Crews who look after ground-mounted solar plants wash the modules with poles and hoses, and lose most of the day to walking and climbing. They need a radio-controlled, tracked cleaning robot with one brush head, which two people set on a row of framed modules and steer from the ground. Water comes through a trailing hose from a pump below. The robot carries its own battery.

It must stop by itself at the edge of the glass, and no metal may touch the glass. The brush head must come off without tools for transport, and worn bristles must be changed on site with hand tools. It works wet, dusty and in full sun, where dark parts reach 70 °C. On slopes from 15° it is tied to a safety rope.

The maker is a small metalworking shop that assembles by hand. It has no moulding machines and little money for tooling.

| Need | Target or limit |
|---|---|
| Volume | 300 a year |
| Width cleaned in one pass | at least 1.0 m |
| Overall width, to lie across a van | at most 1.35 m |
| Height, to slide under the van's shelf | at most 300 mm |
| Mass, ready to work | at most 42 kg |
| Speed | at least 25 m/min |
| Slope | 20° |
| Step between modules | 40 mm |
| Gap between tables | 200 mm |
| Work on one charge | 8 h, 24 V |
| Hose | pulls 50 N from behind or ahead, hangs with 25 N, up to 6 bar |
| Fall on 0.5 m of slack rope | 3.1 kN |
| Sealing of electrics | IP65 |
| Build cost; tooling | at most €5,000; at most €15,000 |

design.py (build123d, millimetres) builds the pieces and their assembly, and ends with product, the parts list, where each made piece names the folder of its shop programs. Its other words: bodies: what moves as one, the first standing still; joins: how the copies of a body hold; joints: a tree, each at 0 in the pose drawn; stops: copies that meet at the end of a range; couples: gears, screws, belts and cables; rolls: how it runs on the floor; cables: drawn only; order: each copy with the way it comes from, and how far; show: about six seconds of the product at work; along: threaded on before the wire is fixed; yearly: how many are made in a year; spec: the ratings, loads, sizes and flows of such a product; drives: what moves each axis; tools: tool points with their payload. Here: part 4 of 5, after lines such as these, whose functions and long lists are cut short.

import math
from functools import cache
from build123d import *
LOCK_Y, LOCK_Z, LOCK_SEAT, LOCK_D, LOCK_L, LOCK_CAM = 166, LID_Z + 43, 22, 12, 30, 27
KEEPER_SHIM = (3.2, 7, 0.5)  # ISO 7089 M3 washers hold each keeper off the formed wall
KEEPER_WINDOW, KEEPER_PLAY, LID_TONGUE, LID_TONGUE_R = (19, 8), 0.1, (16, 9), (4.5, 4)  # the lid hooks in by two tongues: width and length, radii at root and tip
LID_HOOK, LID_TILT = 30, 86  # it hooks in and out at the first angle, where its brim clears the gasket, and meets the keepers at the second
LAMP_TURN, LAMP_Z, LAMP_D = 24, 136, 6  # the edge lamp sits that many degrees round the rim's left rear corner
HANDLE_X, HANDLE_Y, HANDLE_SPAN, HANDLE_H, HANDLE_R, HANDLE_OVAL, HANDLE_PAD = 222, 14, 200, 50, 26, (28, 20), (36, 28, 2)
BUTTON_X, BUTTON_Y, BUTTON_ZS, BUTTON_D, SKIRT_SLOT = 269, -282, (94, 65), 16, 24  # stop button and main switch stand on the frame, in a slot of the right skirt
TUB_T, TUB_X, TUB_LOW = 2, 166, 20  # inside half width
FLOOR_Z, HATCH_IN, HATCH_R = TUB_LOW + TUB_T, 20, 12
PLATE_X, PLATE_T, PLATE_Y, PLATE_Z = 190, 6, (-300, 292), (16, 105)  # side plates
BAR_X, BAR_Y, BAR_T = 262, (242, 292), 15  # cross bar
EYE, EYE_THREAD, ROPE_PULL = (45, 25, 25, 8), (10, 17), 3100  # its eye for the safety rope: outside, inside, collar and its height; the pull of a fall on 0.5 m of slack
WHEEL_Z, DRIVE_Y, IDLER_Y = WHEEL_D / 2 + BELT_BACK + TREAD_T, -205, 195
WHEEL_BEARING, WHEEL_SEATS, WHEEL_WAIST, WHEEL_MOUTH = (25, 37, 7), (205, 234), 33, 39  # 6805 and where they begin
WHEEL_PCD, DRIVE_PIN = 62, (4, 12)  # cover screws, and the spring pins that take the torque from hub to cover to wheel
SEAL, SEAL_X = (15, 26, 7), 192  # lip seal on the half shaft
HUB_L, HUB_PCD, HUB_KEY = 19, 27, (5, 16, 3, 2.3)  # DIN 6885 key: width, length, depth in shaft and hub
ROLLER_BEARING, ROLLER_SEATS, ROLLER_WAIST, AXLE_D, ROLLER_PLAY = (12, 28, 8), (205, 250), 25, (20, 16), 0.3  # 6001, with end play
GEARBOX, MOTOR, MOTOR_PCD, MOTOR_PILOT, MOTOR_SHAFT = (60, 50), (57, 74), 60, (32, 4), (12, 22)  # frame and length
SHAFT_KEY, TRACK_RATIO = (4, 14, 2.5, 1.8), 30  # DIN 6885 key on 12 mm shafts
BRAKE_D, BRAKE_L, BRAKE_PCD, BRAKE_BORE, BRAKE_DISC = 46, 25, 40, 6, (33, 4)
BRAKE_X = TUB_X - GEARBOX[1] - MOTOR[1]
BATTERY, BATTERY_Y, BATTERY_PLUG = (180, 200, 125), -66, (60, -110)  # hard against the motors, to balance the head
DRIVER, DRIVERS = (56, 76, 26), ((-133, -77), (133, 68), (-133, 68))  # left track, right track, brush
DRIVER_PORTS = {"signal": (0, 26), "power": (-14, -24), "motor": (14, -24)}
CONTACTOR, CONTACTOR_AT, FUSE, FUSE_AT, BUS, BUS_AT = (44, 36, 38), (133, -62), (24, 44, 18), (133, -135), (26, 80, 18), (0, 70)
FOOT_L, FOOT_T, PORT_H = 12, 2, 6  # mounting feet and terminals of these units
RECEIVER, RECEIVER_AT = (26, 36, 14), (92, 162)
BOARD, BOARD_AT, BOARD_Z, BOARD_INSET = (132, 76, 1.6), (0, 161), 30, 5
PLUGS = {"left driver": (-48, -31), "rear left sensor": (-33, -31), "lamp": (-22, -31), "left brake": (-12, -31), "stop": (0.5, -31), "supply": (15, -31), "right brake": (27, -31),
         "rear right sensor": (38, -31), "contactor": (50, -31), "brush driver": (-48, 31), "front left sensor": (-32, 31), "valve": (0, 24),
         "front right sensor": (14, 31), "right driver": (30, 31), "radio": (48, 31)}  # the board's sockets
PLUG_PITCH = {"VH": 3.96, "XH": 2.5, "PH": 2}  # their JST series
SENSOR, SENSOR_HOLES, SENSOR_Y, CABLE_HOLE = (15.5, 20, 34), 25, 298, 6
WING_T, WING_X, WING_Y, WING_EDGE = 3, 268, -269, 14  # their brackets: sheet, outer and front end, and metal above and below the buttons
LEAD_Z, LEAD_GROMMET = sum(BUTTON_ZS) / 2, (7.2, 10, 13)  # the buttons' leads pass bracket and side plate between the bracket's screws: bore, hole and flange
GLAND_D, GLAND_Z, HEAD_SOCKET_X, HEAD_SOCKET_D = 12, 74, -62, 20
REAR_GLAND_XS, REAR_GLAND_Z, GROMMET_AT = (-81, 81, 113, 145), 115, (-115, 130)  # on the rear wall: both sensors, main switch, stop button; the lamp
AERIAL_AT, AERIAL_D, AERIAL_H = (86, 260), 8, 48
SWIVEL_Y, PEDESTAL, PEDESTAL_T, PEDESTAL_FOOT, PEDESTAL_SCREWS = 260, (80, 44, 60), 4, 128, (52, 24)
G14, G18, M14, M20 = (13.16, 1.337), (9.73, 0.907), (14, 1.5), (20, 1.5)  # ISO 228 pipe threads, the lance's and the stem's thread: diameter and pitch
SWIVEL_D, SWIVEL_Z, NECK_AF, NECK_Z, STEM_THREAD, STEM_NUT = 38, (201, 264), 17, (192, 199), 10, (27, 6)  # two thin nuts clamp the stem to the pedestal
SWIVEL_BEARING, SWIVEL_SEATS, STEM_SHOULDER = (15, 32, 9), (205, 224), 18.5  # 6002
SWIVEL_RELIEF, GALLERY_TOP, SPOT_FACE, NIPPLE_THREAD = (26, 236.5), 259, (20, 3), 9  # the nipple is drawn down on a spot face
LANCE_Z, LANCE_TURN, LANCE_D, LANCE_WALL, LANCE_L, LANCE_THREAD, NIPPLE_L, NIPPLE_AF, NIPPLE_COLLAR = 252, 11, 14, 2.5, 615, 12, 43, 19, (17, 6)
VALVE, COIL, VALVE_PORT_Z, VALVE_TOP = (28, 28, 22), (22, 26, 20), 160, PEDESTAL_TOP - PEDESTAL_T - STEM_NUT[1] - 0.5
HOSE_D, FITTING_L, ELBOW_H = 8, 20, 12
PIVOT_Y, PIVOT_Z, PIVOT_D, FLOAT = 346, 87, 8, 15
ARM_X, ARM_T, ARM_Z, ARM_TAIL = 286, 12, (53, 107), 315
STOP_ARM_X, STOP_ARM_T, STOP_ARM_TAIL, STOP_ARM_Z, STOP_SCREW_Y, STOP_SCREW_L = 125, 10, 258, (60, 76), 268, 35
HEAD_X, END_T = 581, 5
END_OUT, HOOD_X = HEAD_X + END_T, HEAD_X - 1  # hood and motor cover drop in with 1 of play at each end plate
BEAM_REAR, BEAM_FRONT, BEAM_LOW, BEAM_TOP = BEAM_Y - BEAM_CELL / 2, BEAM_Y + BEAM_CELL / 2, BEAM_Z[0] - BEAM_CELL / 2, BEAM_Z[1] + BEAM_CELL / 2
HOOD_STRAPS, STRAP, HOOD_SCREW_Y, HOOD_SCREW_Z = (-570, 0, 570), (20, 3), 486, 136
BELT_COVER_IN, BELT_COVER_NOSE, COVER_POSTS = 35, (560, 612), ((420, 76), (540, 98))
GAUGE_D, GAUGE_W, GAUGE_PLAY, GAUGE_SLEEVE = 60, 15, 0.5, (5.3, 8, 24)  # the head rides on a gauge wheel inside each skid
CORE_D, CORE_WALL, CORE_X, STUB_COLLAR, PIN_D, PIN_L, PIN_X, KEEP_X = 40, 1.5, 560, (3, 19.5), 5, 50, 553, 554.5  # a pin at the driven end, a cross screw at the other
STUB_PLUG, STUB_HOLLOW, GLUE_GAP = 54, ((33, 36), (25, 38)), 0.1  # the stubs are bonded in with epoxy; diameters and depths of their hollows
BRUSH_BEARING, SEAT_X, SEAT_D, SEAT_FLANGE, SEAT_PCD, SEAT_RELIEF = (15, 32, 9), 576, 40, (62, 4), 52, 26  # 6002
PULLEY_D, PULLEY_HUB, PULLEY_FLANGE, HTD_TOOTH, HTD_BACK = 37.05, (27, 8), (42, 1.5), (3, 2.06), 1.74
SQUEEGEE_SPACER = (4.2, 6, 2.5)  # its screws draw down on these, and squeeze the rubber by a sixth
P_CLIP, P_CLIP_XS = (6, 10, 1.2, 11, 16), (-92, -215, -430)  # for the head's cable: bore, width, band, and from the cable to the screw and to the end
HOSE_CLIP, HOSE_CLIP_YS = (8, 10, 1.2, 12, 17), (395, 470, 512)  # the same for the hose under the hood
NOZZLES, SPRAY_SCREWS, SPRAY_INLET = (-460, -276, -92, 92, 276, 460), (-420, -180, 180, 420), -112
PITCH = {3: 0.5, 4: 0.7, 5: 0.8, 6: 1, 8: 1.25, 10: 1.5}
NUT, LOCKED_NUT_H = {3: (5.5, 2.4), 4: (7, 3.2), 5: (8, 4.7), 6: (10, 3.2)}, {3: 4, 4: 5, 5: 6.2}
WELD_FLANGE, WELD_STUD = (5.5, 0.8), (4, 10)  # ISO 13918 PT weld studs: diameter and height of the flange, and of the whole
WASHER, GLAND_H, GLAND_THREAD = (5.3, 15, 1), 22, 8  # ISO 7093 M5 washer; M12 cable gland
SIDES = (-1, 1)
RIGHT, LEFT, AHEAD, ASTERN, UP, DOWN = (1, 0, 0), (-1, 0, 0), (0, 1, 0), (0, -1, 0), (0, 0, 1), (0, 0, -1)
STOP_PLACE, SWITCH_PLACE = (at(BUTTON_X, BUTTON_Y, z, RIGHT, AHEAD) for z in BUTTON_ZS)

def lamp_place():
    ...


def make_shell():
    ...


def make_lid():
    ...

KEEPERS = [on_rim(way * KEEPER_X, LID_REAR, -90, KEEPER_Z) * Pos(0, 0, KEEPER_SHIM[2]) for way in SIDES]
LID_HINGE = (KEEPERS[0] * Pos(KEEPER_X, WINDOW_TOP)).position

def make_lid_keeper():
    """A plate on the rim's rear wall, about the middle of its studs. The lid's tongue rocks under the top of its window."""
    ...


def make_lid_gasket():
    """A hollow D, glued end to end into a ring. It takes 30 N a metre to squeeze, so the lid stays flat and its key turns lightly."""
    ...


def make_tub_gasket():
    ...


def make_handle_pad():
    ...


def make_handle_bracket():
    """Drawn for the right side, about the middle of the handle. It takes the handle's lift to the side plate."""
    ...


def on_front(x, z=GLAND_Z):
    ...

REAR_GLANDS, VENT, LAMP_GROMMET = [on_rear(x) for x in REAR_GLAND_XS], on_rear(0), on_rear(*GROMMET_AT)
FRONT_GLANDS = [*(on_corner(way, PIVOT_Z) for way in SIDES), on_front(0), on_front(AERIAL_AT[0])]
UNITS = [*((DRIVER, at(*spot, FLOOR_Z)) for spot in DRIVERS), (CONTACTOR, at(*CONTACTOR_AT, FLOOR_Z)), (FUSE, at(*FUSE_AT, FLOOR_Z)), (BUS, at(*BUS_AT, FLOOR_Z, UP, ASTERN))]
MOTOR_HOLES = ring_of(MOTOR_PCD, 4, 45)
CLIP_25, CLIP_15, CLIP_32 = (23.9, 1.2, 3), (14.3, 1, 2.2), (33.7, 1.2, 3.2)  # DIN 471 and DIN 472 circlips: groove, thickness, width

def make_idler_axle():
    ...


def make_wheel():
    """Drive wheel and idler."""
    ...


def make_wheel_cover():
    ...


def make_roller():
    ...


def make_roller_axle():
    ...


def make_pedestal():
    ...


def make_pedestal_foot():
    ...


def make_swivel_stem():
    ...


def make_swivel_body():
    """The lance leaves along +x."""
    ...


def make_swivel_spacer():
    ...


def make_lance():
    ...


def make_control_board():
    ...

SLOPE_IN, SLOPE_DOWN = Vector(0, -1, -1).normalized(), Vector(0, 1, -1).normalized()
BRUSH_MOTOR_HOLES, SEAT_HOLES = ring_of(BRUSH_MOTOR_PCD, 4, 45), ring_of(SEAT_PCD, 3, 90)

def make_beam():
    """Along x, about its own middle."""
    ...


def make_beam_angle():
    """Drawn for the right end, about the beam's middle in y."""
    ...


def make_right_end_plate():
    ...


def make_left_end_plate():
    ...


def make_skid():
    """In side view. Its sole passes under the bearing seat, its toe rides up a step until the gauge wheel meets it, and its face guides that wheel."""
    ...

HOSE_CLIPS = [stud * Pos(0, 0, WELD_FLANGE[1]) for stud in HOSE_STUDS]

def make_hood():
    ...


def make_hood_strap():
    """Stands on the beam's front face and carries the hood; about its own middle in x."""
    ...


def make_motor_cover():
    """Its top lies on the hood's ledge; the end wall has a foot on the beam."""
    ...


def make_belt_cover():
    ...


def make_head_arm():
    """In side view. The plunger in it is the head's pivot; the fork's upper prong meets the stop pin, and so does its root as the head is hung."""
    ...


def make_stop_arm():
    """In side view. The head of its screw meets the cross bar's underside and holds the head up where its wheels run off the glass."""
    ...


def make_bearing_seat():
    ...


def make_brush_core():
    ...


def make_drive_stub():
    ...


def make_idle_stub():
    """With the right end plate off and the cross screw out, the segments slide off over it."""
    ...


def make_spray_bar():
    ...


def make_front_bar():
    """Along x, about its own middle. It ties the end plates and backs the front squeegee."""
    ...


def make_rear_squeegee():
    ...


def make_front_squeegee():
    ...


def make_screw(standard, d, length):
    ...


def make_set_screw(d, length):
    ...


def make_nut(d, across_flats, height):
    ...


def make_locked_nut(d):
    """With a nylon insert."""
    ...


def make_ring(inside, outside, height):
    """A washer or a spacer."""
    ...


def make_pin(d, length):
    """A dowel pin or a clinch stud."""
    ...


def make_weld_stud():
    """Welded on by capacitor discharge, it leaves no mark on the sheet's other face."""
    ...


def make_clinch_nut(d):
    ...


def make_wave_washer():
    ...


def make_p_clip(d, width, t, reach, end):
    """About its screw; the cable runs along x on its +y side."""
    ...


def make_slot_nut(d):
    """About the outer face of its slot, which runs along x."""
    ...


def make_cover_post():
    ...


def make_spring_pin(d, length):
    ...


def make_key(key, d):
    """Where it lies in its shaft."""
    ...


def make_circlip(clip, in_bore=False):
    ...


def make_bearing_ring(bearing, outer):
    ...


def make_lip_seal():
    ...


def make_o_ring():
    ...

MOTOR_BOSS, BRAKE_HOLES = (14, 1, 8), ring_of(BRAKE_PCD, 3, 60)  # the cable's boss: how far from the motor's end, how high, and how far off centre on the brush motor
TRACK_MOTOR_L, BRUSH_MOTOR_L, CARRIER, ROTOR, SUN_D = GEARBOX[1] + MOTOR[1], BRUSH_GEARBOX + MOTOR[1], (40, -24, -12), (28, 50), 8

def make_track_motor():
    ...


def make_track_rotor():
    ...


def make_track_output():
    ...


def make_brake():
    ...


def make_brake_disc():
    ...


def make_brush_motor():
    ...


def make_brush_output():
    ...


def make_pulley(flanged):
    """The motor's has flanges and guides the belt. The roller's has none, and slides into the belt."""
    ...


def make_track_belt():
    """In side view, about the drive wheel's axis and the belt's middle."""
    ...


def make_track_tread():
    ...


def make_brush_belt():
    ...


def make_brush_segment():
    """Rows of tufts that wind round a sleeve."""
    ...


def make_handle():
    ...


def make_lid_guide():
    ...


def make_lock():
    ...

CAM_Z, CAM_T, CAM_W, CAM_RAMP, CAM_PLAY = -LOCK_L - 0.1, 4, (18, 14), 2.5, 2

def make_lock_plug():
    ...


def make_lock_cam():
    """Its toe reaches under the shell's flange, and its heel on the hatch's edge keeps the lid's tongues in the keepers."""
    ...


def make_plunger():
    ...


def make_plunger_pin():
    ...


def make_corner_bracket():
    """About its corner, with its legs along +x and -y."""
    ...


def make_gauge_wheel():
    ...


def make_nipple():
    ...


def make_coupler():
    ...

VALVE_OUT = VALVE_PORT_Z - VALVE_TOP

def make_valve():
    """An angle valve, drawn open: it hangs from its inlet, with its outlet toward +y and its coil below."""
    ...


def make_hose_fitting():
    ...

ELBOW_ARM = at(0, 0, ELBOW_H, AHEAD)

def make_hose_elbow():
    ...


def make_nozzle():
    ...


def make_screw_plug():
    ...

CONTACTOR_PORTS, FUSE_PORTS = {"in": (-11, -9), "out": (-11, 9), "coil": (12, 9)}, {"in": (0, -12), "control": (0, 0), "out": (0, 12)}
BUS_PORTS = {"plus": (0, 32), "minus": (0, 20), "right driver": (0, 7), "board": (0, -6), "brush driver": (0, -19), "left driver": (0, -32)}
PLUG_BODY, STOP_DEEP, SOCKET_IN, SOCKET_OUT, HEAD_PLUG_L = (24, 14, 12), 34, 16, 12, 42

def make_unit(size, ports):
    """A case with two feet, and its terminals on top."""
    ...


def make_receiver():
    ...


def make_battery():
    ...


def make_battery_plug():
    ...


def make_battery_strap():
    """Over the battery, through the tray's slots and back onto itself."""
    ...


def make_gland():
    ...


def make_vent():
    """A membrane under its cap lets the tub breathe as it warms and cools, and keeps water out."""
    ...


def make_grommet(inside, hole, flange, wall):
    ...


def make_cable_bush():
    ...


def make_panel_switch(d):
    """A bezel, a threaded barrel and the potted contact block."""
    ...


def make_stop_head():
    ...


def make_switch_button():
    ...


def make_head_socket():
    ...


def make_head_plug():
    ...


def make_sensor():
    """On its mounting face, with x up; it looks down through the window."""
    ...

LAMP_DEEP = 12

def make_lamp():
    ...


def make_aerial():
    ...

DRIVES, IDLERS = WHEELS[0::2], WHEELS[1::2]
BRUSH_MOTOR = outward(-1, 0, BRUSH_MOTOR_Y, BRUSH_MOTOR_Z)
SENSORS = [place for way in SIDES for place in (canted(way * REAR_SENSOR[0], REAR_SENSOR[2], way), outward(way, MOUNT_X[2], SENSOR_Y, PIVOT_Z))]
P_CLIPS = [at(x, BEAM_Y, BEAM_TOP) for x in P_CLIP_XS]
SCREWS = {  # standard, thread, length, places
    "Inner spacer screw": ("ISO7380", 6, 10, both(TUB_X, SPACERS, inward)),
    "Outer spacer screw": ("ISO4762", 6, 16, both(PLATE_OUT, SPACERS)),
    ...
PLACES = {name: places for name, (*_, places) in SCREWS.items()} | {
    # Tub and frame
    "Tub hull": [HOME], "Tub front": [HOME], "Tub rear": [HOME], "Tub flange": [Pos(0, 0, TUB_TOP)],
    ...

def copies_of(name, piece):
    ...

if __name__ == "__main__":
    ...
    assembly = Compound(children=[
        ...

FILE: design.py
        *copies_of("Idler axle", make_idler_axle()),  # Idler axle
        *copies_of("Wheel", make_wheel()),  # Wheel
        *copies_of("Roller", make_roller()),  # Roller
        *copies_of("Roller axle", make_roller_axle()),  # Roller axle
        *copies_of("Lip seal", make_lip_seal()),  # Lip seal
        *copies_of("Hub key", make_key(HUB_KEY, SEAL[0])),  # Hub key
        *copies_of("Track motor", make_track_motor()),  # Track motor
        *copies_of("Track rotor", make_track_rotor()),  # Track rotor
        *copies_of("Track gearbox output", make_track_output()),  # Track gearbox output
        *copies_of("Brake", make_brake()),  # Brake
        *copies_of("Brake disc", make_brake_disc()),  # Brake disc
        *copies_of("Wheel inner ring", make_bearing_ring(WHEEL_BEARING, False)),  # Wheel inner ring
        *copies_of("Wheel outer ring", make_bearing_ring(WHEEL_BEARING, True)),  # Wheel outer ring
        *copies_of("Wheel circlip", make_circlip(CLIP_25)),  # Wheel circlip
        *copies_of("Wheel cover", make_wheel_cover()),  # Wheel cover
        *copies_of("Hub pin", make_spring_pin(*DRIVE_PIN)),  # Hub pin
        *copies_of("Wheel pin", make_spring_pin(*DRIVE_PIN)),  # Wheel pin
        *copies_of("Roller inner ring", make_bearing_ring(ROLLER_BEARING, False)),  # Roller inner ring
        *copies_of("Roller outer ring", make_bearing_ring(ROLLER_BEARING, True)),  # Roller outer ring
        *copies_of("Roller washer", make_ring(*WASHER)),  # Roller washer
        *copies_of("Track belt", make_track_belt()),  # Track belt
        *copies_of("Track tread", make_track_tread()),  # Track tread
        *copies_of("Motor driver", make_unit(DRIVER, DRIVER_PORTS)),  # Motor driver
        *copies_of("Contactor", make_unit(CONTACTOR, CONTACTOR_PORTS)),  # Contactor
        *copies_of("Fuse", make_unit(FUSE, FUSE_PORTS)),  # Fuse
        *copies_of("Distribution block", make_unit(BUS, BUS_PORTS)),  # Distribution block
        *copies_of("Stud nut", make_locked_nut(4)),  # Stud nut
        *copies_of("Control board", make_control_board()),  # Control board
        *copies_of("Radio receiver", make_receiver()),  # Radio receiver
        *copies_of("Aerial", make_aerial()),  # Aerial
        *copies_of("Battery", make_battery()),  # Battery
        *copies_of("Battery plug", make_battery_plug()),  # Battery plug
        *copies_of("Battery strap", make_battery_strap()),  # Battery strap
        *copies_of("Cable gland", make_gland()),  # Cable gland
        *copies_of("Vent", make_vent()),  # Vent
        *copies_of("Gland nut", make_nut(GLAND_D, 18, 6)),  # Gland nut
        *copies_of("Grommet", make_grommet(3.5, CABLE_HOLE, CABLE_HOLE + 2.5, TUB_T)),  # Grommet
        *copies_of("Lead grommet", make_grommet(*LEAD_GROMMET, WING_T + PLATE_T)),  # Lead grommet
        *copies_of("Stop button", make_panel_switch(BUTTON_D)),  # Stop button
        *copies_of("Stop button head", make_stop_head()),  # Stop button head
        *copies_of("Stop button nut", make_nut(BUTTON_D, 19, 3)),  # Stop button nut
        *copies_of("Main switch", make_panel_switch(BUTTON_D)),  # Main switch
        *copies_of("Main switch button", make_switch_button()),  # Main switch button
        *copies_of("Main switch nut", make_nut(BUTTON_D, 19, 3)),  # Main switch nut
        *copies_of("Head socket", make_head_socket()),  # Head socket
        *copies_of("Head plug", make_head_plug()),  # Head plug
        *copies_of("Head socket nut", make_nut(HEAD_SOCKET_D, 24, 4)),  # Head socket nut
        *copies_of("Edge sensor", make_sensor()),  # Edge sensor
        *copies_of("Edge lamp", make_lamp()),  # Edge lamp
        *copies_of("Lamp nut", make_nut(LAMP_D, 8, 2)),  # Lamp nut
        *copies_of("Cable bush", make_cable_bush()),  # Cable bush
        *copies_of("Shell", make_shell()),  # Shell
        *copies_of("Lid", make_lid()),  # Lid
        *copies_of("Lid gasket", make_lid_gasket()),  # Lid gasket
        *copies_of("Tub gasket", make_tub_gasket()),  # Tub gasket
        *copies_of("Handle", make_handle()),  # Handle
        *copies_of("Handle pad", make_handle_pad()),  # Handle pad
        *copies_of("Handle bracket", make_handle_bracket()),  # Handle bracket
        *copies_of("Lid keeper", make_lid_keeper()),  # Lid keeper
        *copies_of("Lid guide", make_lid_guide()),  # Lid guide
        *copies_of("Keeper stud", make_pin(3, 10)),  # Keeper stud
        *copies_of("Keeper shim", make_ring(*KEEPER_SHIM)),  # Keeper shim
        *copies_of("Keeper nut", make_locked_nut(3)),  # Keeper nut
        *copies_of("Lock", make_lock()),  # Lock
        *copies_of("Lock plug", make_lock_plug()),  # Lock plug
        *copies_of("Lock cam", make_lock_cam()),  # Lock cam
        *copies_of("Lock nut", make_nut(LOCK_D, 14, 3)),  # Lock nut
        *copies_of("Pedestal", make_pedestal()),  # Pedestal
        *copies_of("Pedestal foot", make_pedestal_foot()),  # Pedestal foot
        *copies_of("Pedestal nut", make_locked_nut(5)),  # Pedestal nut
        *copies_of("Water valve", make_valve()),  # Water valve
        *copies_of("Swivel stem", make_swivel_stem()),  # Swivel stem
        *copies_of("Stem nut", make_nut(M20[0], *STEM_NUT)),  # Stem nut
        *copies_of("Swivel body", make_swivel_body()),  # Swivel body
        *copies_of("Swivel inner ring", make_bearing_ring(SWIVEL_BEARING, False)),  # Swivel inner ring
        *copies_of("Swivel outer ring", make_bearing_ring(SWIVEL_BEARING, True)),  # Swivel outer ring
        *copies_of("Swivel spacer", make_swivel_spacer()),  # Swivel spacer
        *copies_of("Stem circlip", make_circlip(CLIP_15)),  # Stem circlip
        *copies_of("Swivel circlip", make_circlip(CLIP_32, True)),  # Swivel circlip
        *copies_of("O-ring", make_o_ring()),  # O-ring
        *copies_of("Lance nipple", make_nipple()),  # Lance nipple
        *copies_of("Lance", make_lance()),  # Lance
        *copies_of("Hose coupler", make_coupler()),  # Hose coupler
        *copies_of("Hose fitting", make_hose_fitting()),  # Hose fitting
        *copies_of("Hose elbow", make_hose_elbow()),  # Hose elbow
        *copies_of("Beam", make_beam()),  # Beam
        *copies_of("Rear slot nut", make_slot_nut(5)),  # Rear slot nut
        *copies_of("Front slot nut", make_slot_nut(5)),  # Front slot nut
        *copies_of("Top slot nut", make_slot_nut(4)),  # Top slot nut
        *copies_of("Cable clip", make_p_clip(*P_CLIP)),  # Cable clip
        *copies_of("Beam angle", make_beam_angle()),  # Beam angle
        *copies_of("Hose clip", make_p_clip(*HOSE_CLIP)),  # Hose clip
        *copies_of("Hose stud", make_weld_stud()),  # Hose stud
        *copies_of("Hose nut", make_locked_nut(4)),  # Hose nut
        *copies_of("Rear squeegee", make_rear_squeegee()),  # Rear squeegee
        *copies_of("Left end plate", make_left_end_plate()),  # Left end plate
        *copies_of("Right end plate", make_right_end_plate()),  # Right end plate
        *copies_of("Skid", make_skid()),  # Skid
        *copies_of("Gauge sleeve", make_ring(*GAUGE_SLEEVE)),  # Gauge sleeve
        *copies_of("Gauge wheel", make_gauge_wheel()),  # Gauge wheel
        *copies_of("Gauge washer", make_ring(*WASHER)),  # Gauge washer
        *copies_of("Head arm", make_head_arm()),  # Head arm
        *copies_of("Arm washer", make_ring(*WASHER)),  # Arm washer
        *copies_of("Corner bracket", make_corner_bracket()),  # Corner bracket
        *copies_of("Plunger", make_plunger()),  # Plunger
        *copies_of("Plunger pin", make_plunger_pin()),  # Plunger pin
        *copies_of("Stop arm", make_stop_arm()),  # Stop arm
        *copies_of("Stop arm washer", make_ring(*WASHER)),  # Stop arm washer
        *copies_of("Stop nut", make_nut(6, *NUT[6])),  # Stop nut
        *copies_of("Front bar", make_front_bar()),  # Front bar
        *copies_of("Front squeegee", make_front_squeegee()),  # Front squeegee
        *copies_of("Squeegee spacer", make_ring(*SQUEEGEE_SPACER)),  # Squeegee spacer
        *copies_of("Hood", make_hood()),  # Hood
        *copies_of("Motor cover", make_motor_cover()),  # Motor cover
        *copies_of("Belt cover", make_belt_cover()),  # Belt cover
        *copies_of("Hood strap", make_hood_strap()),  # Hood strap
        *copies_of("Strap nut", make_clinch_nut(4)),  # Strap nut
        *copies_of("Clinch nut", make_clinch_nut(3)),  # Clinch nut
        *copies_of("Cover post", make_cover_post()),  # Cover post
        *copies_of("Spray bar", make_spray_bar()),  # Spray bar
        *copies_of("Nozzle", make_nozzle()),  # Nozzle
        *copies_of("Screw plug", make_screw_plug()),  # Screw plug
        *copies_of("Brush core", make_brush_core()),  # Brush core
        *copies_of("Drive stub", make_drive_stub()),  # Drive stub
        *copies_of("Idle stub", make_idle_stub()),  # Idle stub
        *copies_of("Bearing seat", make_bearing_seat()),  # Bearing seat
        *copies_of("Brush segment", make_brush_segment()),  # Brush segment
        *copies_of("Spring pin", make_spring_pin(PIN_D, PIN_L)),  # Spring pin
        *copies_of("Segment nut", make_locked_nut(4)),  # Segment nut
        *copies_of("Brush inner ring", make_bearing_ring(BRUSH_BEARING, False)),  # Brush inner ring
        *copies_of("Brush outer ring", make_bearing_ring(BRUSH_BEARING, True)),  # Brush outer ring

        *copies_of("Wave washer", make_wave_washer()),  # Wave washer
        *copies_of("Brush motor", make_brush_motor()),  # Brush motor
        *copies_of("Brush gearbox output", make_brush_output()),  # Brush gearbox output
        *copies_of("Pulley", make_pulley(True)),  # Pulley
        *copies_of("Roller pulley", make_pulley(False)),  # Roller pulley
        *copies_of("Pulley key", make_key(SHAFT_KEY, MOTOR_SHAFT[0])),  # Pulley key
        *copies_of("Pulley set screw", make_set_screw(5, 8)),  # Pulley set screw
        *copies_of("Brush belt", make_brush_belt()),  # Brush belt
        *copies_of("Inner spacer screw", make_screw(*SCREWS["Inner spacer screw"][:3])),  # Inner spacer screw
        *copies_of("Outer spacer screw", make_screw(*SCREWS["Outer spacer screw"][:3])),  # Outer spacer screw
        *copies_of("Rear bar screw", make_screw(*SCREWS["Rear bar screw"][:3])),  # Rear bar screw
        *copies_of("Sensor bracket screw", make_screw(*SCREWS["Sensor bracket screw"][:3])),  # Sensor bracket screw
        *copies_of("Corner screw", make_screw(*SCREWS["Corner screw"][:3])),  # Corner screw
        *copies_of("Cross bar screw", make_screw(*SCREWS["Cross bar screw"][:3])),  # Cross bar screw
        *copies_of("Mount screw", make_screw(*SCREWS["Mount screw"][:3])),  # Mount screw
        *copies_of("Track motor screw", make_screw(*SCREWS["Track motor screw"][:3])),  # Track motor screw
        *copies_of("Brake screw", make_screw(*SCREWS["Brake screw"][:3])),  # Brake screw
        *copies_of("Idler screw", make_screw(*SCREWS["Idler screw"][:3])),  # Idler screw
        *copies_of("Tension screw", make_screw(*SCREWS["Tension screw"][:3])),  # Tension screw
        *copies_of("Axle screw", make_screw(*SCREWS["Axle screw"][:3])),  # Axle screw
        *copies_of("Roller screw", make_screw(*SCREWS["Roller screw"][:3])),  # Roller screw
        *copies_of("Wheel screw", make_screw(*SCREWS["Wheel screw"][:3])),  # Wheel screw
        *copies_of("Hub screw", make_screw(*SCREWS["Hub screw"][:3])),  # Hub screw
        *copies_of("Half shaft screw", make_screw(*SCREWS["Half shaft screw"][:3])),  # Half shaft screw
        *copies_of("Board screw", make_screw(*SCREWS["Board screw"][:3])),  # Board screw
        *copies_of("Sensor screw", make_screw(*SCREWS["Sensor screw"][:3])),  # Sensor screw
        *copies_of("Pedestal screw", make_screw(*SCREWS["Pedestal screw"][:3])),  # Pedestal screw
        *copies_of("Handle screw", make_screw(*SCREWS["Handle screw"][:3])),  # Handle screw
        *copies_of("Bracket screw", make_screw(*SCREWS["Bracket screw"][:3])),  # Bracket screw
        *copies_of("Shell screw", make_screw(*SCREWS["Shell screw"][:3])),  # Shell screw
        *copies_of("Rim screw", make_screw(*SCREWS["Rim screw"][:3])),  # Rim screw
        *copies_of("Cam screw", make_screw(*SCREWS["Cam screw"][:3])),  # Cam screw
        *copies_of("Segment screw", make_screw(*SCREWS["Segment screw"][:3])),  # Segment screw
        *copies_of("Beam screw", make_screw(*SCREWS["Beam screw"][:3])),  # Beam screw
        *copies_of("Front bar screw", make_screw(*SCREWS["Front bar screw"][:3])),  # Front bar screw
        *copies_of("Arm screw", make_screw(*SCREWS["Arm screw"][:3])),  # Arm screw
        *copies_of("Corner bracket screw", make_screw(*SCREWS["Corner bracket screw"][:3])),  # Corner bracket screw
        *copies_of("Stop arm screw", make_screw(*SCREWS["Stop arm screw"][:3])),  # Stop arm screw
        *copies_of("Arm tie screw", make_screw(*SCREWS["Arm tie screw"][:3])),  # Arm tie screw
        *copies_of("Stop screw", make_screw(*SCREWS["Stop screw"][:3])),  # Stop screw
        *copies_of("Strap screw", make_screw(*SCREWS["Strap screw"][:3])),  # Strap screw
        *copies_of("Tab screw", make_screw(*SCREWS["Tab screw"][:3])),  # Tab screw
        *copies_of("Cable clip screw", make_screw(*SCREWS["Cable clip screw"][:3])),  # Cable clip screw
        *copies_of("Beam angle screw", make_screw(*SCREWS["Beam angle screw"][:3])),  # Beam angle screw
        *copies_of("End plate screw", make_screw(*SCREWS["End plate screw"][:3])),  # End plate screw
        *copies_of("Skid screw", make_screw(*SCREWS["Skid screw"][:3])),  # Skid screw
        *copies_of("Gauge screw", make_screw(*SCREWS["Gauge screw"][:3])),  # Gauge screw
        *copies_of("Hood screw", make_screw(*SCREWS["Hood screw"][:3])),  # Hood screw
        *copies_of("Ledge screw", make_screw(*SCREWS["Ledge screw"][:3])),  # Ledge screw
        *copies_of("Squeegee screw", make_screw(*SCREWS["Squeegee screw"][:3])),  # Squeegee screw
        *copies_of("Spray bar screw", make_screw(*SCREWS["Spray bar screw"][:3])),  # Spray bar screw
        *copies_of("Seat screw", make_screw(*SCREWS["Seat screw"][:3])),  # Seat screw
        *copies_of("Brush motor screw", make_screw(*SCREWS["Brush motor screw"][:3])),  # Brush motor screw
        *copies_of("Belt cover screw", make_screw(*SCREWS["Belt cover screw"][:3])),  # Belt cover screw
    ])


# ---------------------------------------------------------------- Cables
def spot(place, z=0.0, x=0.0, y=0.0):
    return (place * Pos(x, y, z)).position


def cable(d, finish, corners, on_head=99, radius=None):
    """A run through corners, each bent at 3.4 diameters; from corner on_head on it moves with the head."""
    corners = [Vector(c) for c in corners]
    ways = [(b - a).normalized() for a, b in zip(corners, corners[1:])]
    points = [(0, corners[0], ways[0])]
    for k, (corner, before, after) in enumerate(zip(corners[1:], ways, ways[1:]), 1):
        back = (radius or 3.4 * d) * math.tan(math.radians(before.get_angle(after)) / 2)
        for p, way in ((corner - before * back, before), (corner + after * back, after)):
            if (p - points[-1][1]).dot(way) > 1:
                points.append((k, p, way))
    points = [p for p in points if (corners[-1] - p[1]).length > 1] + [(len(corners), corners[-1], ways[-1])]
    return {"d": d, "finish": finish, "through": [["head" if k >= on_head else "frame", [round(v, 2) for v in p], [round(v, 4) for v in way]] for k, p, way in points]}


def arch(start, z, via, end):
    """Corners up from a terminal, along at height z, and down to another."""
    return [start, *[(x, y, z) for x, y in ((start.X, start.Y), *via, (end.X, end.Y))], end]


def socket(name, x=0.0):
    return spot(PLACES["Control board"][0], BOARD[2], PLUGS[name][0] + x, PLUGS[name][1])


def terminal(unit, name, x=0.0):
    size, place = UNITS[unit]
    u, v = (DRIVER_PORTS, DRIVER_PORTS, DRIVER_PORTS, CONTACTOR_PORTS, FUSE_PORTS, BUS_PORTS)[unit][name]
    return spot(place, size[2] + PORT_H, u + x, v)


def to_button(place, gland):
    """Corners from inside the tub, out through a rear gland, down and through the side plate's grommet, to the back of a button."""
    back = spot(place, -STOP_DEEP)
    x, z = spot(gland).X, LEAD_Z + math.copysign(LEAD_GROMMET[0] / 4, back.Z - LEAD_Z)
    return [spot(gland, -36), (x, BUTTON_Y, REAR_GLAND_Z), (x, BUTTON_Y, z), (back.X - 27, BUTTON_Y, z), back - (9, 0, 0), back]


def cables():
    left, right, brush, contactor, fuse, bus = range(6)
    red, black, grey, lane, row = "red PVC", "black rubber", "grey PVC", BATTERY[0] / 2 + 10, socket("supply").Y
    plus, minus = (spot(PLACES["Battery plug"][0], PLUG_BODY[2] / 2, x, -PLUG_BODY[1] / 2) for x in (5, -5))
    head_in, head_out, motor = spot(on_front(HEAD_SOCKET_X), -SOCKET_IN), spot(on_front(HEAD_SOCKET_X), HEAD_PLUG_L), spot(BRUSH_MOTOR, HEAD_X - BRUSH_MOTOR_L + MOTOR_BOSS[0], MOTOR_BOSS[2], MOTOR[0] / 2 + MOTOR_BOSS[1])
    held = lambda place, clip: spot(place, clip[0] / 2 + clip[2], 0, clip[3])
    clipped, low_hose, high_hose = held(P_CLIPS[0], P_CLIP), held(HOSE_CLIPS[0], HOSE_CLIP), held(HOSE_CLIPS[1], HOSE_CLIP)
    lamp_in, valve_fitting, spray_fitting = spot(LAMP_GROMMET, -16), PLACES["Hose fitting"][0], PLACES["Hose elbow"][0] * ELBOW_ARM
    to_stop, to_switch = to_button(STOP_PLACE, REAR_GLANDS[3]), to_button(SWITCH_PLACE, REAR_GLANDS[2])
    to_beam = [head_out, head_out + (0, 40, 0), Vector(HEAD_SOCKET_X + 10, PIVOT_Y - 10, clipped.Z), Vector(HEAD_SOCKET_X - 8, clipped.Y, clipped.Z)]
    hose_rise, to_bus, behind, ahead = BEAM_FRONT + 25.5, terminal(bus, "minus"), BATTERY_Y - BATTERY[1] / 2 - 4, BATTERY_Y + BATTERY[1] / 2 + 16
    runs = [
        cable(4.5, red, [plus, (plus.X, terminal(fuse, "in").Y - 6, plus.Z), terminal(fuse, "in") + (0, 0, plus.Z - terminal(fuse, "in").Z), terminal(fuse, "in")]),
        cable(4.5, black, [minus, minus - (0, 24, 0), (to_bus.X, minus.Y - 24, minus.Z), (to_bus.X, to_bus.Y, minus.Z), to_bus]),
        cable(4.5, red, arch(terminal(fuse, "out", -3), 86, [], terminal(contactor, "in"))),
        cable(4.5, red, arch(terminal(contactor, "out"), 100, [(lane + 16, ahead)], terminal(bus, "plus"))),
        cable(5.5, black, arch(terminal(bus, "right driver"), 78, [(30, ahead - 2)], terminal(right, "power"))),
        cable(5.5, black, arch(terminal(bus, "brush driver"), 88, [(-42, BUS_AT[1] + 20)], terminal(brush, "power"))),
        cable(5.5, black, arch(terminal(bus, "left driver"), 79, [(-lane - 8, ahead)], terminal(left, "power"))),
        cable(3.5, grey, [*arch(terminal(fuse, "control", -4), REAR_GLAND_Z, [], to_switch[0])[:2], *to_switch]),
        cable(1.6, red, arch(terminal(fuse, "control", 4), 126, [(lane + 4, CONTACTOR_AT[1]), (lane + 4, row)], socket("supply", -PLUG_PITCH["VH"] / 2))),
        cable(1.6, black, arch(terminal(bus, "board"), 64, [], socket("supply", PLUG_PITCH["VH"] / 2))),
        cable(3.5, grey, [*arch(socket("stop"), REAR_GLAND_Z, [(socket("stop").X, row - 26), (lane, row - 26), (lane, 0), (to_stop[0].X, CONTACTOR_AT[1])], to_stop[0])[:-2], *to_stop[1:]]),
        cable(3, grey, arch(socket("contactor"), 86, [(lane, row), (lane, terminal(contactor, "coil").Y + 20)], terminal(contactor, "coil"))),
        cable(3.5, grey, arch(socket("left driver"), 70, [(-lane, row), (-lane, terminal(left, "signal").Y)], terminal(left, "signal"))),
        cable(3.5, grey, arch(socket("brush driver"), 100, [(-lane, 170), (terminal(brush, "signal").X, 140)], terminal(brush, "signal"))),
        cable(3.5, grey, arch(socket("right driver"), 100, [(lane, 170), (terminal(right, "signal").X, 140)], terminal(right, "signal"))),
        cable(3.5, grey, arch(socket("radio"), 56, [], spot(PLACES["Radio receiver"][0], RECEIVER[2], 0, -10))),
        cable(3, black, arch(Vector(AERIAL_AT[0], RECEIVER_AT[1] + 10, FLOOR_Z + RECEIVER[2]), GLAND_Z, [], Vector(*AERIAL_AT, PLATE_Z[1]))),
        cable(3.5, black, arch(socket("valve"), GLAND_Z, [], Vector(0, SWIVEL_Y, VALVE_TOP - VALVE[2] - COIL[2]))),
        cable(3.5, black, [*arch(socket("lamp"), lamp_in.Z, [(lamp_in.X, row)], lamp_in)[:-1], spot(LAMP_GROMMET, 14), spot(lamp_place(), -LAMP_DEEP - 12), spot(lamp_place(), -LAMP_DEEP)]),
        cable(6, black, [*arch(terminal(brush, "motor"), GLAND_Z + 2, [(terminal(brush, "motor").X, 148)], head_in - (0, 44, 0))[:-2], head_in - (0, 44, 0), head_in]),
        cable(6, black, [*to_beam, (motor.X, clipped.Y, clipped.Z), motor], 2),
        cable(HOSE_D, black, [spot(valve_fitting, FITTING_L - 4), spot(valve_fitting, 48), (40, 350, 166), (4, 350, 221), (-40, 350, 205), (SPRAY_INLET, 358, low_hose.Z), (SPRAY_INLET, hose_rise, low_hose.Z),
                              (SPRAY_INLET, hose_rise, high_hose.Z), spot(spray_fitting, (spot(spray_fitting).Z - high_hose.Z) / SLOPE_DOWN.Z), spot(spray_fitting, FITTING_L - 4)], 5, 3.1 * HOSE_D),
    ]
    for k, (way, side) in enumerate(zip(SIDES, ("left", "right"))):
        rear, front, (rear_sensor, front_sensor) = REAR_GLANDS[k], FRONT_GLANDS[k], SENSORS[2 * k:2 * k + 2]
        inside, outside, before = spot(rear, -36), spot(rear, 38), spot(front, 36)
        boss = spot(DRIVES[k], BRAKE_X + MOTOR_BOSS[0], MOTOR[0] / 2 + MOTOR_BOSS[1])
        beside, entry = (spot(rear_sensor, SENSOR[0] / 2, 6, way * (SENSOR[1] / 2 + off)) for off in (16, 0))  # the lead runs behind the bracket, away from the track
        runs += [
            cable(6, black, arch(terminal(k, "motor"), 108, [(terminal(k, "motor").X, DRIVE_Y)], boss)),
            cable(2.6, black, arch(socket(f"{side} brake"), 106, [(socket(f"{side} brake").X, row - 20), (way * lane, row - 20), (way * lane, behind - 2)], spot(DRIVES[k], BRAKE_X - BRAKE_L / 2, BRAKE_D / 2))),
            cable(3.5, black, [*arch(socket(f"rear {side} sensor"), 94, [(way * lane, row), (way * lane, behind)], inside)[:-2], inside, outside, (way * TUB_X, beside.Y, beside.Z), beside, entry]),
            cable(3.5, black, [*arch(socket(f"front {side} sensor"), PIVOT_Z, [(way * 60, spot(front, -44).Y - 6)], spot(front, -44))[:-1], before, (before.X, SENSOR_Y, PIVOT_Z), spot(front_sensor)]),
        ]
    return runs


# ---------------------------------------------------------------- Pieces
def made(name, material, finish, **more):
    return name, {"folder": name.lower().replace(" ", "_"), "material": material, "finish": finish, **more}


def thread(d, pitch, start, end, male=False):
    return {"male": male, "d": d, "pitch": pitch, "from": [round(v, 3) for v in start], "to": [round(v, 3) for v in end]}


def axial(d, pitch, z, to, male=False, x=0.0, y=0.0):
    return thread(d, pitch, (x, y, z), (x, y, to), male)


def bought(name, sold_as, material=None, finish=None, grams=None, *threads, **more):
    words = {"bought": sold_as, "material": material, "finish": finish, "grams": grams, "threads": list(threads)}
    return name, {key: value for key, value in words.items() if value} | more


SHEET, BAR, PROFILE, INOX, ACETAL = "aluminium 5052-H32", "aluminium 6061-T6", "aluminium 6063-T6", "stainless steel 303", "acetal (POM)"
ALU, DARK, STEEL, WHITE, BLACK = "aluminium", "#14161c anodised aluminium", "stainless steel", "#f2f2f6 paint", "black plastic"
TRACK_DRIVE = f"planetary gearbox {TRACK_RATIO}:1 with brushless motor 24 V 120 W 3000 rpm and Hall sensors"
BRUSH_DRIVE = "planetary gearbox 10:1 with brushless motor 24 V 120 W 3000 rpm and Hall sensors, IP65"
# The tread is a soft compound for wet glass, with a friction of 0.7 or more on it
TRACK, BRAKE = "timing belt T10, 60 wide, endless, 1120 long, with guide rib and 5 mm wet-grip rubber tread, friction 0.7 or more on wet glass", "spring-applied brake 0.5 N m, 24 V 7 W, bore 6, 46 x 25"
LOCK, PLUNGER = "quarter-turn key lock M12 x 30, sealed to IP65", "sprung pull-ring locking pin M12x1.5, pin 8, travel 8, with rest position"
STOP, SWITCH = (f"{button}, IP67, potted, with a plug-in lead" for button in ("emergency stop button 16 mm, 30 mm head, twist release, 2 NC, 3 A", "panel push button 16 mm, latching, flush, 3 A"))
HEAD_CONNECTOR = "circular connector 20 mm, 3 x 15 A and 5 signal pins, IP68 on one cable of 5 to 7 mm"

PIECES = dict([
    made("Shell", "ASA", "#f2f2f6 plastic"), made("Lid", "PC", "#070c24 plastic"), made("Tub gasket", "foam", "black foam"), made("Handle pad", ACETAL, "#f2f2f6 plastic"),
    *(made(name, SHEET, ALU) for name in ("Tub hull", "Tub front", "Tub rear", "Tub flange", "Battery tray", "Sensor bracket", "Switch bracket", "Handle bracket", "Lid keeper", "Hood strap",
                                          "Beam angle", "Pedestal foot")),
    *(made(name, SHEET, WHITE) for name in ("Hood", "Motor cover", "Belt cover")),
    *(made(name, BAR, ALU) for name in ("Side plate", "Tub spacer", "Rear bar", "Cross bar", "Corner block", "Tension block", "Mount block", "Drive spindle", "Idler axle", "Drive hub", "Swivel spacer",
                                        "Left end plate", "Right end plate", "Head arm", "Bearing seat", "Front bar")),
    made("Stop arm", BAR, ALU, threads=[thread(6, 1, *[(STOP_SCREW_Y, z, STOP_ARM_T / 2) for z in STOP_ARM_Z])]),
    *(made(name, PROFILE, ALU) for name in ("Beam", "Pedestal", "Brush core", "Spray bar")),
    *(made(name, INOX, STEEL) for name in ("Half shaft", "Roller axle", "Drive stub", "Idle stub", "Swivel stem")),
    made("Swivel body", INOX, "polished stainless steel"), made("Lance", "stainless steel 304", STEEL),
    made("Wheel", PROFILE, DARK), made("Roller", BAR, DARK), made("Wheel cover", SHEET, DARK), made("Skid", ACETAL, BLACK),
    made("Rear squeegee", "rubber EPDM", "black rubber"), made("Front squeegee", "rubber EPDM", "black rubber"), made("Control board", "FR4", "green"),
    *(bought(name, f"{standard} M{d}x{length}", finish=STEEL) for name, (standard, d, length, _) in SCREWS.items()),
    # The bearings are stainless and sealed on both sides (2RS), and each is drawn as two plain rings
    *(bought(f"{name} {ring} ring", f"BEARING {size}") for name, size in (("Wheel", 6805), ("Roller", 6001), ("Swivel", 6002), ("Brush", 6002)) for ring in ("inner", "outer")),
    *(bought(name, sold_as, finish=STEEL) for name, sold_as in (
        ("Clinch stud", "STUD M4x10"), ("Keeper stud", "STUD M3x10"), ("Clinch nut", "CLINCH M3"), ("Strap nut", "CLINCH M4"), ("Stop pin", "ISO2338 8x20"), ("Keeper shim", "ISO7089 M3"),
        ("Keeper nut", "ISO10511 M3"), ("Stud nut", "ISO10511 M4"), ("Pedestal nut", "ISO7040 M5"), ("Stop nut", "ISO4035 M6"), ("Pulley set screw", "ISO4026 M5x8"),
        ("Rim standoff", "STANDOFF M3x10"), ("Mount dowel", "ISO2338 4x20"), ("Hose nut", "ISO10511 M4"), ("Segment nut", "ISO10511 M4"))),
    bought("Hose stud", "weld stud ISO 13918 PT M4 x 10, aluminium", SHEET, ALU, 0.35, axial(4, PITCH[4], 2, WELD_STUD[1], True)),
    bought("Rim washer", "large washer ISO7093 M3, 9 x 0.8", STEEL, STEEL, 0.35),
    bought("Stem nut", "thin lock nut DIN 80705 M20x1.5, 27 across flats, 6 high", STEEL, STEEL, 15, axial(*M20, 0, STEM_NUT[1])),
    bought("Lid gasket", "self-adhesive hollow D seal 7 x 6, soft EPDM sponge with a slip coat", "foam", "black foam", 20),
    bought("Vent", "pressure vent plug M12x1.5 with ePTFE membrane, IP68", "PA6", BLACK, 2, axial(GLAND_D, 1.5, 0, -GLAND_THREAD, True)),
    bought("Board standoff", "blind clinch standoff M3 x 10", STEEL, STEEL, 1, axial(3, 0.5, BOARD_Z - TUB_LOW, BOARD_Z - TUB_LOW - 4)),
    bought("Cable gland", "GLAND M12", finish=BLACK), bought("Gland nut", "ISO4035 M12x1.5"), bought("O-ring", "ORING 9.5x1.5", "rubber EPDM"),
    *(bought(f"{side} slot nut", f"slide-in T-nut M{d}, 10 x 5.8, for a 6 mm groove", STEEL, STEEL, 1, axial(d, PITCH[d], -0.3, -4.7)) for side, d in (("Rear", 5), ("Front", 5), ("Top", 4))),
    *(bought(name, f"thin panel nut M{d}x1", "brass", "nickel", None, axial(d, 1, 0, high)) for name, d, high in (("Stop button nut", BUTTON_D, 3), ("Main switch nut", BUTTON_D, 3), ("Head socket nut", HEAD_SOCKET_D, 4), ("Lock nut", LOCK_D, 3))),
    *(bought(name, "large washer ISO7093 M5, 15 x 1", STEEL, STEEL, 1.2) for name in ("Roller washer", "Stop arm washer", "Arm washer", "Gauge washer")),
    bought("Gauge sleeve", "round spacer M5 x 24, plain, outside 8", STEEL, STEEL, 5.3),
    bought("Gauge wheel", "plain-bearing wheel 60 x 15, bore 8, nylon with a soft, non-marking tread", "PA6", "grey plastic", 28),
    bought("Rope eye", "swivel eye bolt M10 x 17, rated 400 kg in any direction", "stainless steel 316", STEEL, 95, axial(EYE_THREAD[0], PITCH[10], 0, -EYE_THREAD[1], True)),
    bought("Squeegee spacer", "round spacer M4 x 2.5, plain, outside 6", STEEL, STEEL, 0.3),
    bought("Wave washer", "wave spring washer for bearing 6201, 31.6 x 26.4 x 0.4, 50 N", "stainless spring steel 301", STEEL, 0.7, flexible=True),
    *(bought(name, f"nylon P-clip {clip[0]} mm, 10 wide, M4, black", "PA6", BLACK, grams, flexible=True) for name, clip, grams in (("Cable clip", P_CLIP, 0.65), ("Hose clip", HOSE_CLIP, 0.75))),
    bought("Cover post", "male-female hexagon standoff M4 x 35 + 6", STEEL, STEEL, 11, axial(4, 0.7, 0, -6, True), axial(4, 0.7, BELT_COVER_IN, BELT_COVER_IN - 10)),
    bought("Spring pin", "slotted spring pin ISO 8752 5 x 50, stainless", STEEL, STEEL, 5),
    *(bought(name, "slotted spring pin ISO 8752 4 x 12, stainless", STEEL, STEEL, 0.7) for name in ("Hub pin", "Wheel pin")),
    bought("Hub key", "parallel key DIN6885 A 5 x 5 x 16", STEEL, STEEL, 3), bought("Pulley key", "parallel key DIN6885 A 4 x 4 x 14", STEEL, STEEL, 2),
    *(bought(name, sold_as, "stainless spring steel 301", STEEL, flexible=True) for name, sold_as in (
        ("Wheel circlip", "shaft circlip DIN 471 25 x 1.2"), ("Stem circlip", "shaft circlip DIN 471 15 x 1"), ("Swivel circlip", "bore circlip DIN 472 32 x 1.2"))),
    bought("Lip seal", "rotary shaft seal 15 x 26 x 7, type A, NBR", "rubber NBR", "black rubber", 6),
    bought("Pivot bush", "flanged plain bush 8 x 10 x 10, flange 15, plastic", "PA6", "dark grey plastic", 1),
    bought("Track motor", TRACK_DRIVE, "steel and aluminium", "black paint", 1400, *(axial(5, 0.8, 0, -13, False, x, y) for x, y in MOTOR_HOLES),
           *(axial(3, 0.5, -TRACK_MOTOR_L, 8 - TRACK_MOTOR_L, False, x, y) for x, y in BRAKE_HOLES)),
    bought("Track rotor", TRACK_DRIVE, "steel", "steel", 250), bought("Track gearbox output", TRACK_DRIVE, "steel", "steel", 150),
    bought("Brake", BRAKE, "mild steel S235", "zinc steel", 177), bought("Brake disc", BRAKE, "steel hub, aluminium disc with linings", "black", 13),
    bought("Track belt", TRACK, "TPU", "#d8dce4 plastic", 377, flexible=True), bought("Track tread", TRACK, "rubber", "black rubber", 356, flexible=True),
    bought("Brush motor", BRUSH_DRIVE, "steel and aluminium", "black paint", 1350, *(axial(5, 0.8, 0, -13, False, x, y) for x, y in BRUSH_MOTOR_HOLES)),
    bought("Brush gearbox output", BRUSH_DRIVE, "steel", "steel", 160),
    *(bought(name, f"timing pulley HTD 5M, 24 teeth, 15 mm belt, bore 12, keyway, {kind}", "aluminium 6061", ALU, grams,
             thread(5, 0.8, (0, PULLEY_HUB[0] / 2, PULLEY_HUB[1] / 2), (0, MOTOR_SHAFT[0] / 2, PULLEY_HUB[1] / 2))) for name, kind, grams in (("Pulley", "flanged", 59), ("Roller pulley", "without flanges", 55))),
    bought("Brush belt", "timing belt round-tooth 5 mm, 15 wide, endless, 410 long, 82 teeth", "rubber", "black rubber", 21, flexible=True),
    bought("Brush segment", "roller brush segment 130 x 40 x 100, soft nylon bristle tufts on a sleeve with two keyways", "nylon bristles", "#20242c plastic", 95),
    bought("Handle", "tubular bow handle, oval 28 x 20, 200 between M6 holes", ALU, "#9fb4d4 anodised aluminium", 190, *(axial(6, 1, 0, 14, False, 0, end * HANDLE_SPAN / 2) for end in SIDES)),
    bought("Lid guide", "FOOT 20x10"),
    bought("Lock", LOCK, "zinc", "chrome", 16, axial(LOCK_D, 1, 0, -LOCK_L, True)), bought("Lock plug", LOCK, "zinc", "chrome", 11, axial(4, 0.7, CAM_Z - CAM_T, CAM_Z - CAM_T + 9)),
    bought("Lock cam", "cranked cam 27 x 20 with ramps, for a quarter-turn lock", STEEL, STEEL, 22),
    bought("Plunger", PLUNGER, STEEL, STEEL, 23, axial(12, 1.5, 0, -ARM_T, True)), bought("Plunger pin", PLUNGER, STEEL, STEEL, 18),
    bought("Corner bracket", "corner bracket 30 x 30 x 40 for profile 20 x 40, slot 6", "aluminium A380", ALU, 33),
    # All water threads are made up with thread sealant, which also locks them
    bought("Lance nipple", "hexagon weld nipple, male M14x1.5, socket for 14 mm tube", "stainless steel 316", STEEL, 90, axial(*M14, 0, -NIPPLE_THREAD, True)),
    bought("Hose coupler", "quick coupler for water hose, female M14x1.5, 12 mm plug", "brass", "brass", 105, axial(*M14, 0, LANCE_THREAD)),
    bought("Water valve", "solenoid water valve 2/2, angled, G1/4 to G1/8, 24 V 5 W, 8 bar, IP65", "brass", BLACK, 150, axial(*G14, 0, -STEM_THREAD - 1),
           thread(*G18, (0, VALVE[1] / 2, VALVE_OUT), (0, VALVE[1] / 2 - 7, VALVE_OUT))),
    bought("Hose fitting", "push-in fitting G1/8, 8 mm tube, straight, 10 bar", "brass", "nickel", 14, axial(*G18, 0, -6, True)),
    bought("Hose elbow", "push-in swivel elbow G1/8, 8 mm tube, 10 bar", "brass", "nickel", 20, axial(*G18, 0, -6, True)),
    bought("Nozzle", "flat fan nozzle G1/8, 110 degrees, 0.8 l/min", "acetal (POM)", BLACK, 2, axial(*G18, 0, -5.5, True)),
    bought("Screw plug", "screw plug DIN908 G1/8, aluminium", "aluminium 6061", ALU, 2.5, axial(*G18, 0, -8, True)),
    bought("Motor driver", "brushless motor driver 24 V, 15 A peak, Hall inputs", ALU, "black paint", 150),
    bought("Contactor", "DC contactor 24 V coil, 40 A", "PBT", BLACK, 90), bought("Fuse", "two-way fuse holder with fuses 30 A and 3 A", "PBT", BLACK, 30),
    bought("Distribution block", "two-pole distribution block, 60 A", "PA6", "grey plastic", 60),
    bought("Radio receiver", "radio control receiver 2.4 GHz, 5 V, serial output", "ABS", BLACK, 12),
    bought("Aerial", "stub aerial 2.4 GHz, M6 stud", "TPE", BLACK, 8, axial(6, 1, 0, -BAR_T, True)),
    bought("Battery", "lithium battery pack 24 V 50 Ah, with protection board and thermistor", "lithium cells", "#20304a plastic", 5500),
    bought("Battery plug", "keyed battery plug XT90, 90 A", "PA6", "yellow plastic", 12),
    bought("Battery strap", "hook-and-loop strap 25 wide", "fabric", "black fabric", 12, flexible=True),
    bought("Grommet", "sealing grommet for a 3.5 mm cable, 6 mm hole, 2 mm panel", "rubber", "black rubber", 0.3),
    bought("Lead grommet", "open grommet, bore 7, 10 mm hole, 9 mm wall", "rubber", "black rubber", 0.8),
    bought("Stop button", STOP, "PA6", "yellow plastic", 14, axial(BUTTON_D, 1, 0, -14, True)), bought("Stop button head", STOP, "PA6", "red plastic", 8),
    bought("Main switch", SWITCH, STEEL, STEEL, 16, axial(BUTTON_D, 1, 0, -14, True)), bought("Main switch button", SWITCH, STEEL, STEEL, 4),
    bought("Head socket", f"{HEAD_CONNECTOR}, panel socket", "PA6", BLACK, 16, axial(HEAD_SOCKET_D, 1, 0, -SOCKET_IN, True), axial(HEAD_SOCKET_D, 1, 3, SOCKET_OUT, True)),
    bought("Head plug", f"{HEAD_CONNECTOR}, cable plug", "PA6", BLACK, 22, axial(HEAD_SOCKET_D, 1, 3, SOCKET_OUT)),
    bought("Edge sensor", "laser distance sensor 24 V 1 W, 20 to 300 mm, PNP, IP67", "ABS", "#26324a plastic", 20),
    bought("Edge lamp", "panel indicator lamp 6 mm, LED, 24 V 0.2 W, IP65, with a plug-in lead", "PC", "#301018 plastic", 1, axial(LAMP_D, 0.5, 0, -8, True)),
    bought("Lamp nut", "thin panel nut M6x0.5", "brass", "nickel", None, axial(LAMP_D, 0.5, 0, 2)), bought("Cable bush", "insulating shoulder bush 5 x 6.8 x 24, flange 11", "PA6", "white plastic", 0.6),
])


# ---------------------------------------------------------------- Bodies, joins and the order of assembly
def every(*names, k=0, of=1):
    """The copies of these pieces, or the k-th of so many equal shares of them."""
    return [f"{name}-{n + 1}" for name in names for n in range(k * len(PLACES[name]) // of, (k + 1) * len(PLACES[name]) // of)]


def joined(how, name, other):
    """Each copy of a piece to its share's copy of another."""
    return [[copy, host, how] for k, host in enumerate(every(other)) for copy in every(name, k=k, of=len(PLACES[other]))]


def put(copies, way, travel):
    return {"put": copies, "from": list(way), "travel": travel}


def fit(*names, travel=30, k=0, of=1):
    """Steps that bring pieces in from their own +z side, or from their -z side if the travel is negative; those from one side go together."""
    sides = {}
    for copy in every(*names, k=k, of=of):
        name, n = copy.rsplit("-", 1)
        sides.setdefault(tuple(round(v * math.copysign(1, travel), 5) + 0.0 for v in PLACES[name][int(n) - 1].z_axis.direction), []).append(copy)
    return [put(copies, way, abs(travel)) for way, copies in sides.items()]


def screws(*names, k=0, of=1):
    return [step for name in names for step in fit(name, travel=SCREWS[name][2] + 2, k=k, of=of)]


def from_within(name, k=0, of=1):
    """Steps that lower pieces through the tub's flange, and bring them to its walls from inside."""
    return [{"put": step["put"], "path": [[40 * v for v in step["from"]], [0, 0, 130]]} for step in fit(name, k=k, of=of)]


def group(name, steps, way, travel):
    return [{"group": name, "steps": steps}, put([f"@{name}"], way, travel)]


def with_bearings(name, k, out, travel):
    """A wheel or roller gets a bearing from each end, and then slides onto its axle."""
    rings = f"{name} inner ring", f"{name} outer ring"
    return group(f"{name.lower()} {k + 1}", [{"put": every(name, k=k, of=4)}, *fit(*rings, travel=-12, k=2 * k, of=8), *fit(*rings, travel=35, k=2 * k + 1, of=8)], out, travel)


def frame_steps(k, side):
    half, out, back = {"k": k, "of": 2}, (SIDES[k], 0, 0), (-SIDES[k], 0, 0)
    spindle = [{"put": every("Drive spindle", **half)}, *fit("Lip seal", travel=35, **half), *fit("Half shaft", travel=-100, **half)]
    plate = [{"put": every("Side plate", **half)}, *fit("Tub spacer", travel=-10, **half), *screws("Outer spacer screw", **half), *fit("Roller axle", **half), *screws("Axle screw", **half),
             put(every("Corner block", **half), back, 10), *screws("Corner screw", **half), *fit("Idler axle", **half), put(every("Tension block", **half), back, 10),
             *screws("Idler screw", "Tension screw", **half), *group(f"{side} spindle", spindle, back, 100)]
    motor = [{"put": every("Track motor", "Track rotor", "Track gearbox output", **half)}, *fit("Brake", "Brake disc", **half), *screws("Brake screw", **half)]
    return [*group(f"{side} side", plate, out, 20), *from_within("Inner spacer screw", **half),
            {"group": f"{side} motor", "steps": motor}, {"put": [f"@{side} motor"], "path": [[-SIDES[k] * 24, 0, 0], [0, 0, 32], [0, 40, 0], [-SIDES[k] * 12, 0, 0], [0, 0, 100]]},
            *screws("Track motor screw", **half)]


def track_steps(k):
    half, out = {"k": k, "of": 2}, (SIDES[k], 0, 0)
    return [put(every("Hub key", **half), UP, 10), *(step for n in (2 * k, 2 * k + 1) for step in (*with_bearings("Wheel", n, out, 70), *with_bearings("Roller", n, out, 60))),
            *fit("Wheel circlip", "Roller washer", **half), *screws("Roller screw", **half), {"put": every("Track belt", "Track tread", **half), "in_place": "wound"},  # endless: slipped on with the idler slack
            *fit("Drive hub", **half), *fit("Wheel cover", **half), *fit("Hub pin", "Wheel pin", travel=14, **half), *screws("Wheel screw", "Hub screw", "Half shaft screw", **half)]


def swivel_steps():
    rings = "Swivel inner ring", "Swivel outer ring"
    stem = [{"put": every("Swivel stem")}, *fit(*rings, travel=40, k=0, of=2), *fit("Swivel spacer"), *fit(*rings, k=1, of=2), *fit("Stem circlip"), *fit("O-ring", k=0, of=2), *fit("O-ring", k=1, of=2),
            *fit("Swivel body", travel=45), *fit("Swivel circlip", travel=45), *fit("Stem nut", travel=-30, k=1, of=2)]
    return [{"put": every("Pedestal")}, {"put": every("Cable bush"), "path": [[0, 0, 26], [0, 40, 0]]}, put(every("Water valve"), AHEAD, 50), put(every("Stem nut", k=0, of=2), AHEAD, 50),
            *group("swivel", stem, UP, 25), *fit("Hose fitting")]


def shell_steps():
    keepers = [step for k, side in enumerate(("left", "right")) for step in group(
        f"{side} keeper", [{"put": every("Lid keeper", k=k, of=2)}, *fit("Keeper stud", travel=-12, k=k, of=2), *fit("Keeper shim", travel=-10, k=k, of=2)], KEEPERS[k].z_axis.direction, 12)]
    return [{"put": every("Shell")}, *keepers, *fit("Keeper nut", travel=10), *fit("Tub gasket", travel=-90), *fit("Lid gasket"), *fit("Lid guide", travel=-20), *fit("Edge lamp"), *fit("Lamp nut", travel=10),
            *fit("Handle pad"), *fit("Handle"), *fit("Handle bracket", travel=-90), *screws("Handle screw")]


def lid_steps():
    """The lid goes on as it does in use: held nose up and unlocked, hooked into the keepers, and swung down square onto its gasket."""
    lid = [{"put": every("Lid")}, *fit("Lock", "Lock plug", travel=40), *fit("Lock nut", travel=40), *fit("Lock cam", travel=-10), *screws("Cam screw")]
    unhook = Vector(AHEAD).rotate(Axis.X, LID_HOOK) * (LID_TONGUE[1] + 1)
    return [{"group": "lid", "steps": lid}, {"put": ["@lid"], "turn": {"at": tuple(LID_HINGE), "axis": RIGHT, "angle": LID_HOOK}, "path": [list(unhook), [0, 0, 60]]}]


def end_steps(k, side):
    """An end plate with its bearing seat, skid and gauge wheel. The right one comes off with four screws to change the brush segments."""
    half = {"k": k, "of": 2}
    plate = [{"put": every(f"{side.title()} end plate")}, *fit("Bearing seat", **half), *screws("Seat screw", **half), put(every("Skid", **half), (-SIDES[k], 0, 0), 10), *screws("Skid screw", **half),
             *fit("Gauge sleeve", **half), *fit("Gauge wheel", **half), *fit("Gauge washer", **half), *screws("Gauge screw", **half)]
    return [*group(f"{side} end", plate, (SIDES[k], 0, 0), 40), *screws("Beam screw", "End plate screw", **half)]

def head_steps():
    roller = [{"put": every("Brush core")}, *fit("Drive stub", "Idle stub", travel=STUB_PLUG + 5), *fit("Spring pin", travel=PIN_L), *fit("Brush inner ring", "Brush outer ring", travel=45),
              *(put([copy], RIGHT, 2 * END_OUT) for copy in every("Brush segment")), *screws("Segment screw"), *fit("Segment nut", travel=12)]
    straps = [step for k in range(len(HOOD_STRAPS)) for step in group(f"strap {k + 1}", [{"put": every("Hood strap", k=k, of=3)}, *fit("Strap nut", travel=5, k=k, of=3)], AHEAD, 10)]
    squeegee = [{"put": every("Front squeegee")}, *fit("Squeegee spacer", travel=5)]
    spray = [{"put": every("Spray bar")}, *fit("Hose elbow"), *fit("Nozzle", "Screw plug")]
    hood = [{"put": every("Hood")}, *fit("Hose stud", travel=12), *fit("Clinch nut"), *fit("Hose clip", travel=12), *fit("Hose nut", travel=8), *group("spray bar", spray, SLOPE_IN, 30), *screws("Spray bar screw")]
    return [{"put": every("Beam")}, put(every("Rear slot nut", "Front slot nut", "Top slot nut"), RIGHT, 2 * HEAD_X), put(every("Rear squeegee"), DOWN, 10),
            put(every("Head arm", "Stop arm"), ASTERN, 40), *fit("Arm washer", "Stop arm washer"), *screws("Arm tie screw", "Stop arm screw"), put(every("Corner bracket"), ASTERN, 80), *screws("Arm screw", "Corner bracket screw"),
            *fit("Stop nut", "Cable clip", "Beam angle", travel=10), *screws("Stop screw", "Cable clip screw", "Beam angle screw"), *straps, *screws("Strap screw"),
            *end_steps(0, "left"), *fit("Wave washer", travel=-20), *group("roller", roller, RIGHT, 60), *end_steps(1, "right"), put(every("Front bar"), DOWN, 30), *screws("Front bar screw"),
            *fit("Brush motor", "Brush gearbox output", travel=-40), *screws("Brush motor screw"), put(every("Pulley key"), UP, 10), *fit("Pulley"),
            {"put": every("Brush belt"), "in_place": "wound"},  # endless: hung over the motor's pulley while the roller's is still off
            *fit("Roller pulley"), *fit("Pulley set screw", travel=10), *fit("Cover post"), put(every("Belt cover"), LEFT, 40), *screws("Belt cover screw"),
            *group("hood", hood, UP, 130), put(every("Motor cover"), ASTERN, 80),
            *screws("Tab screw", "Hood screw", "Ledge screw"), *group("front squeegee", squeegee, DOWN, 20), *screws("Squeegee screw")]
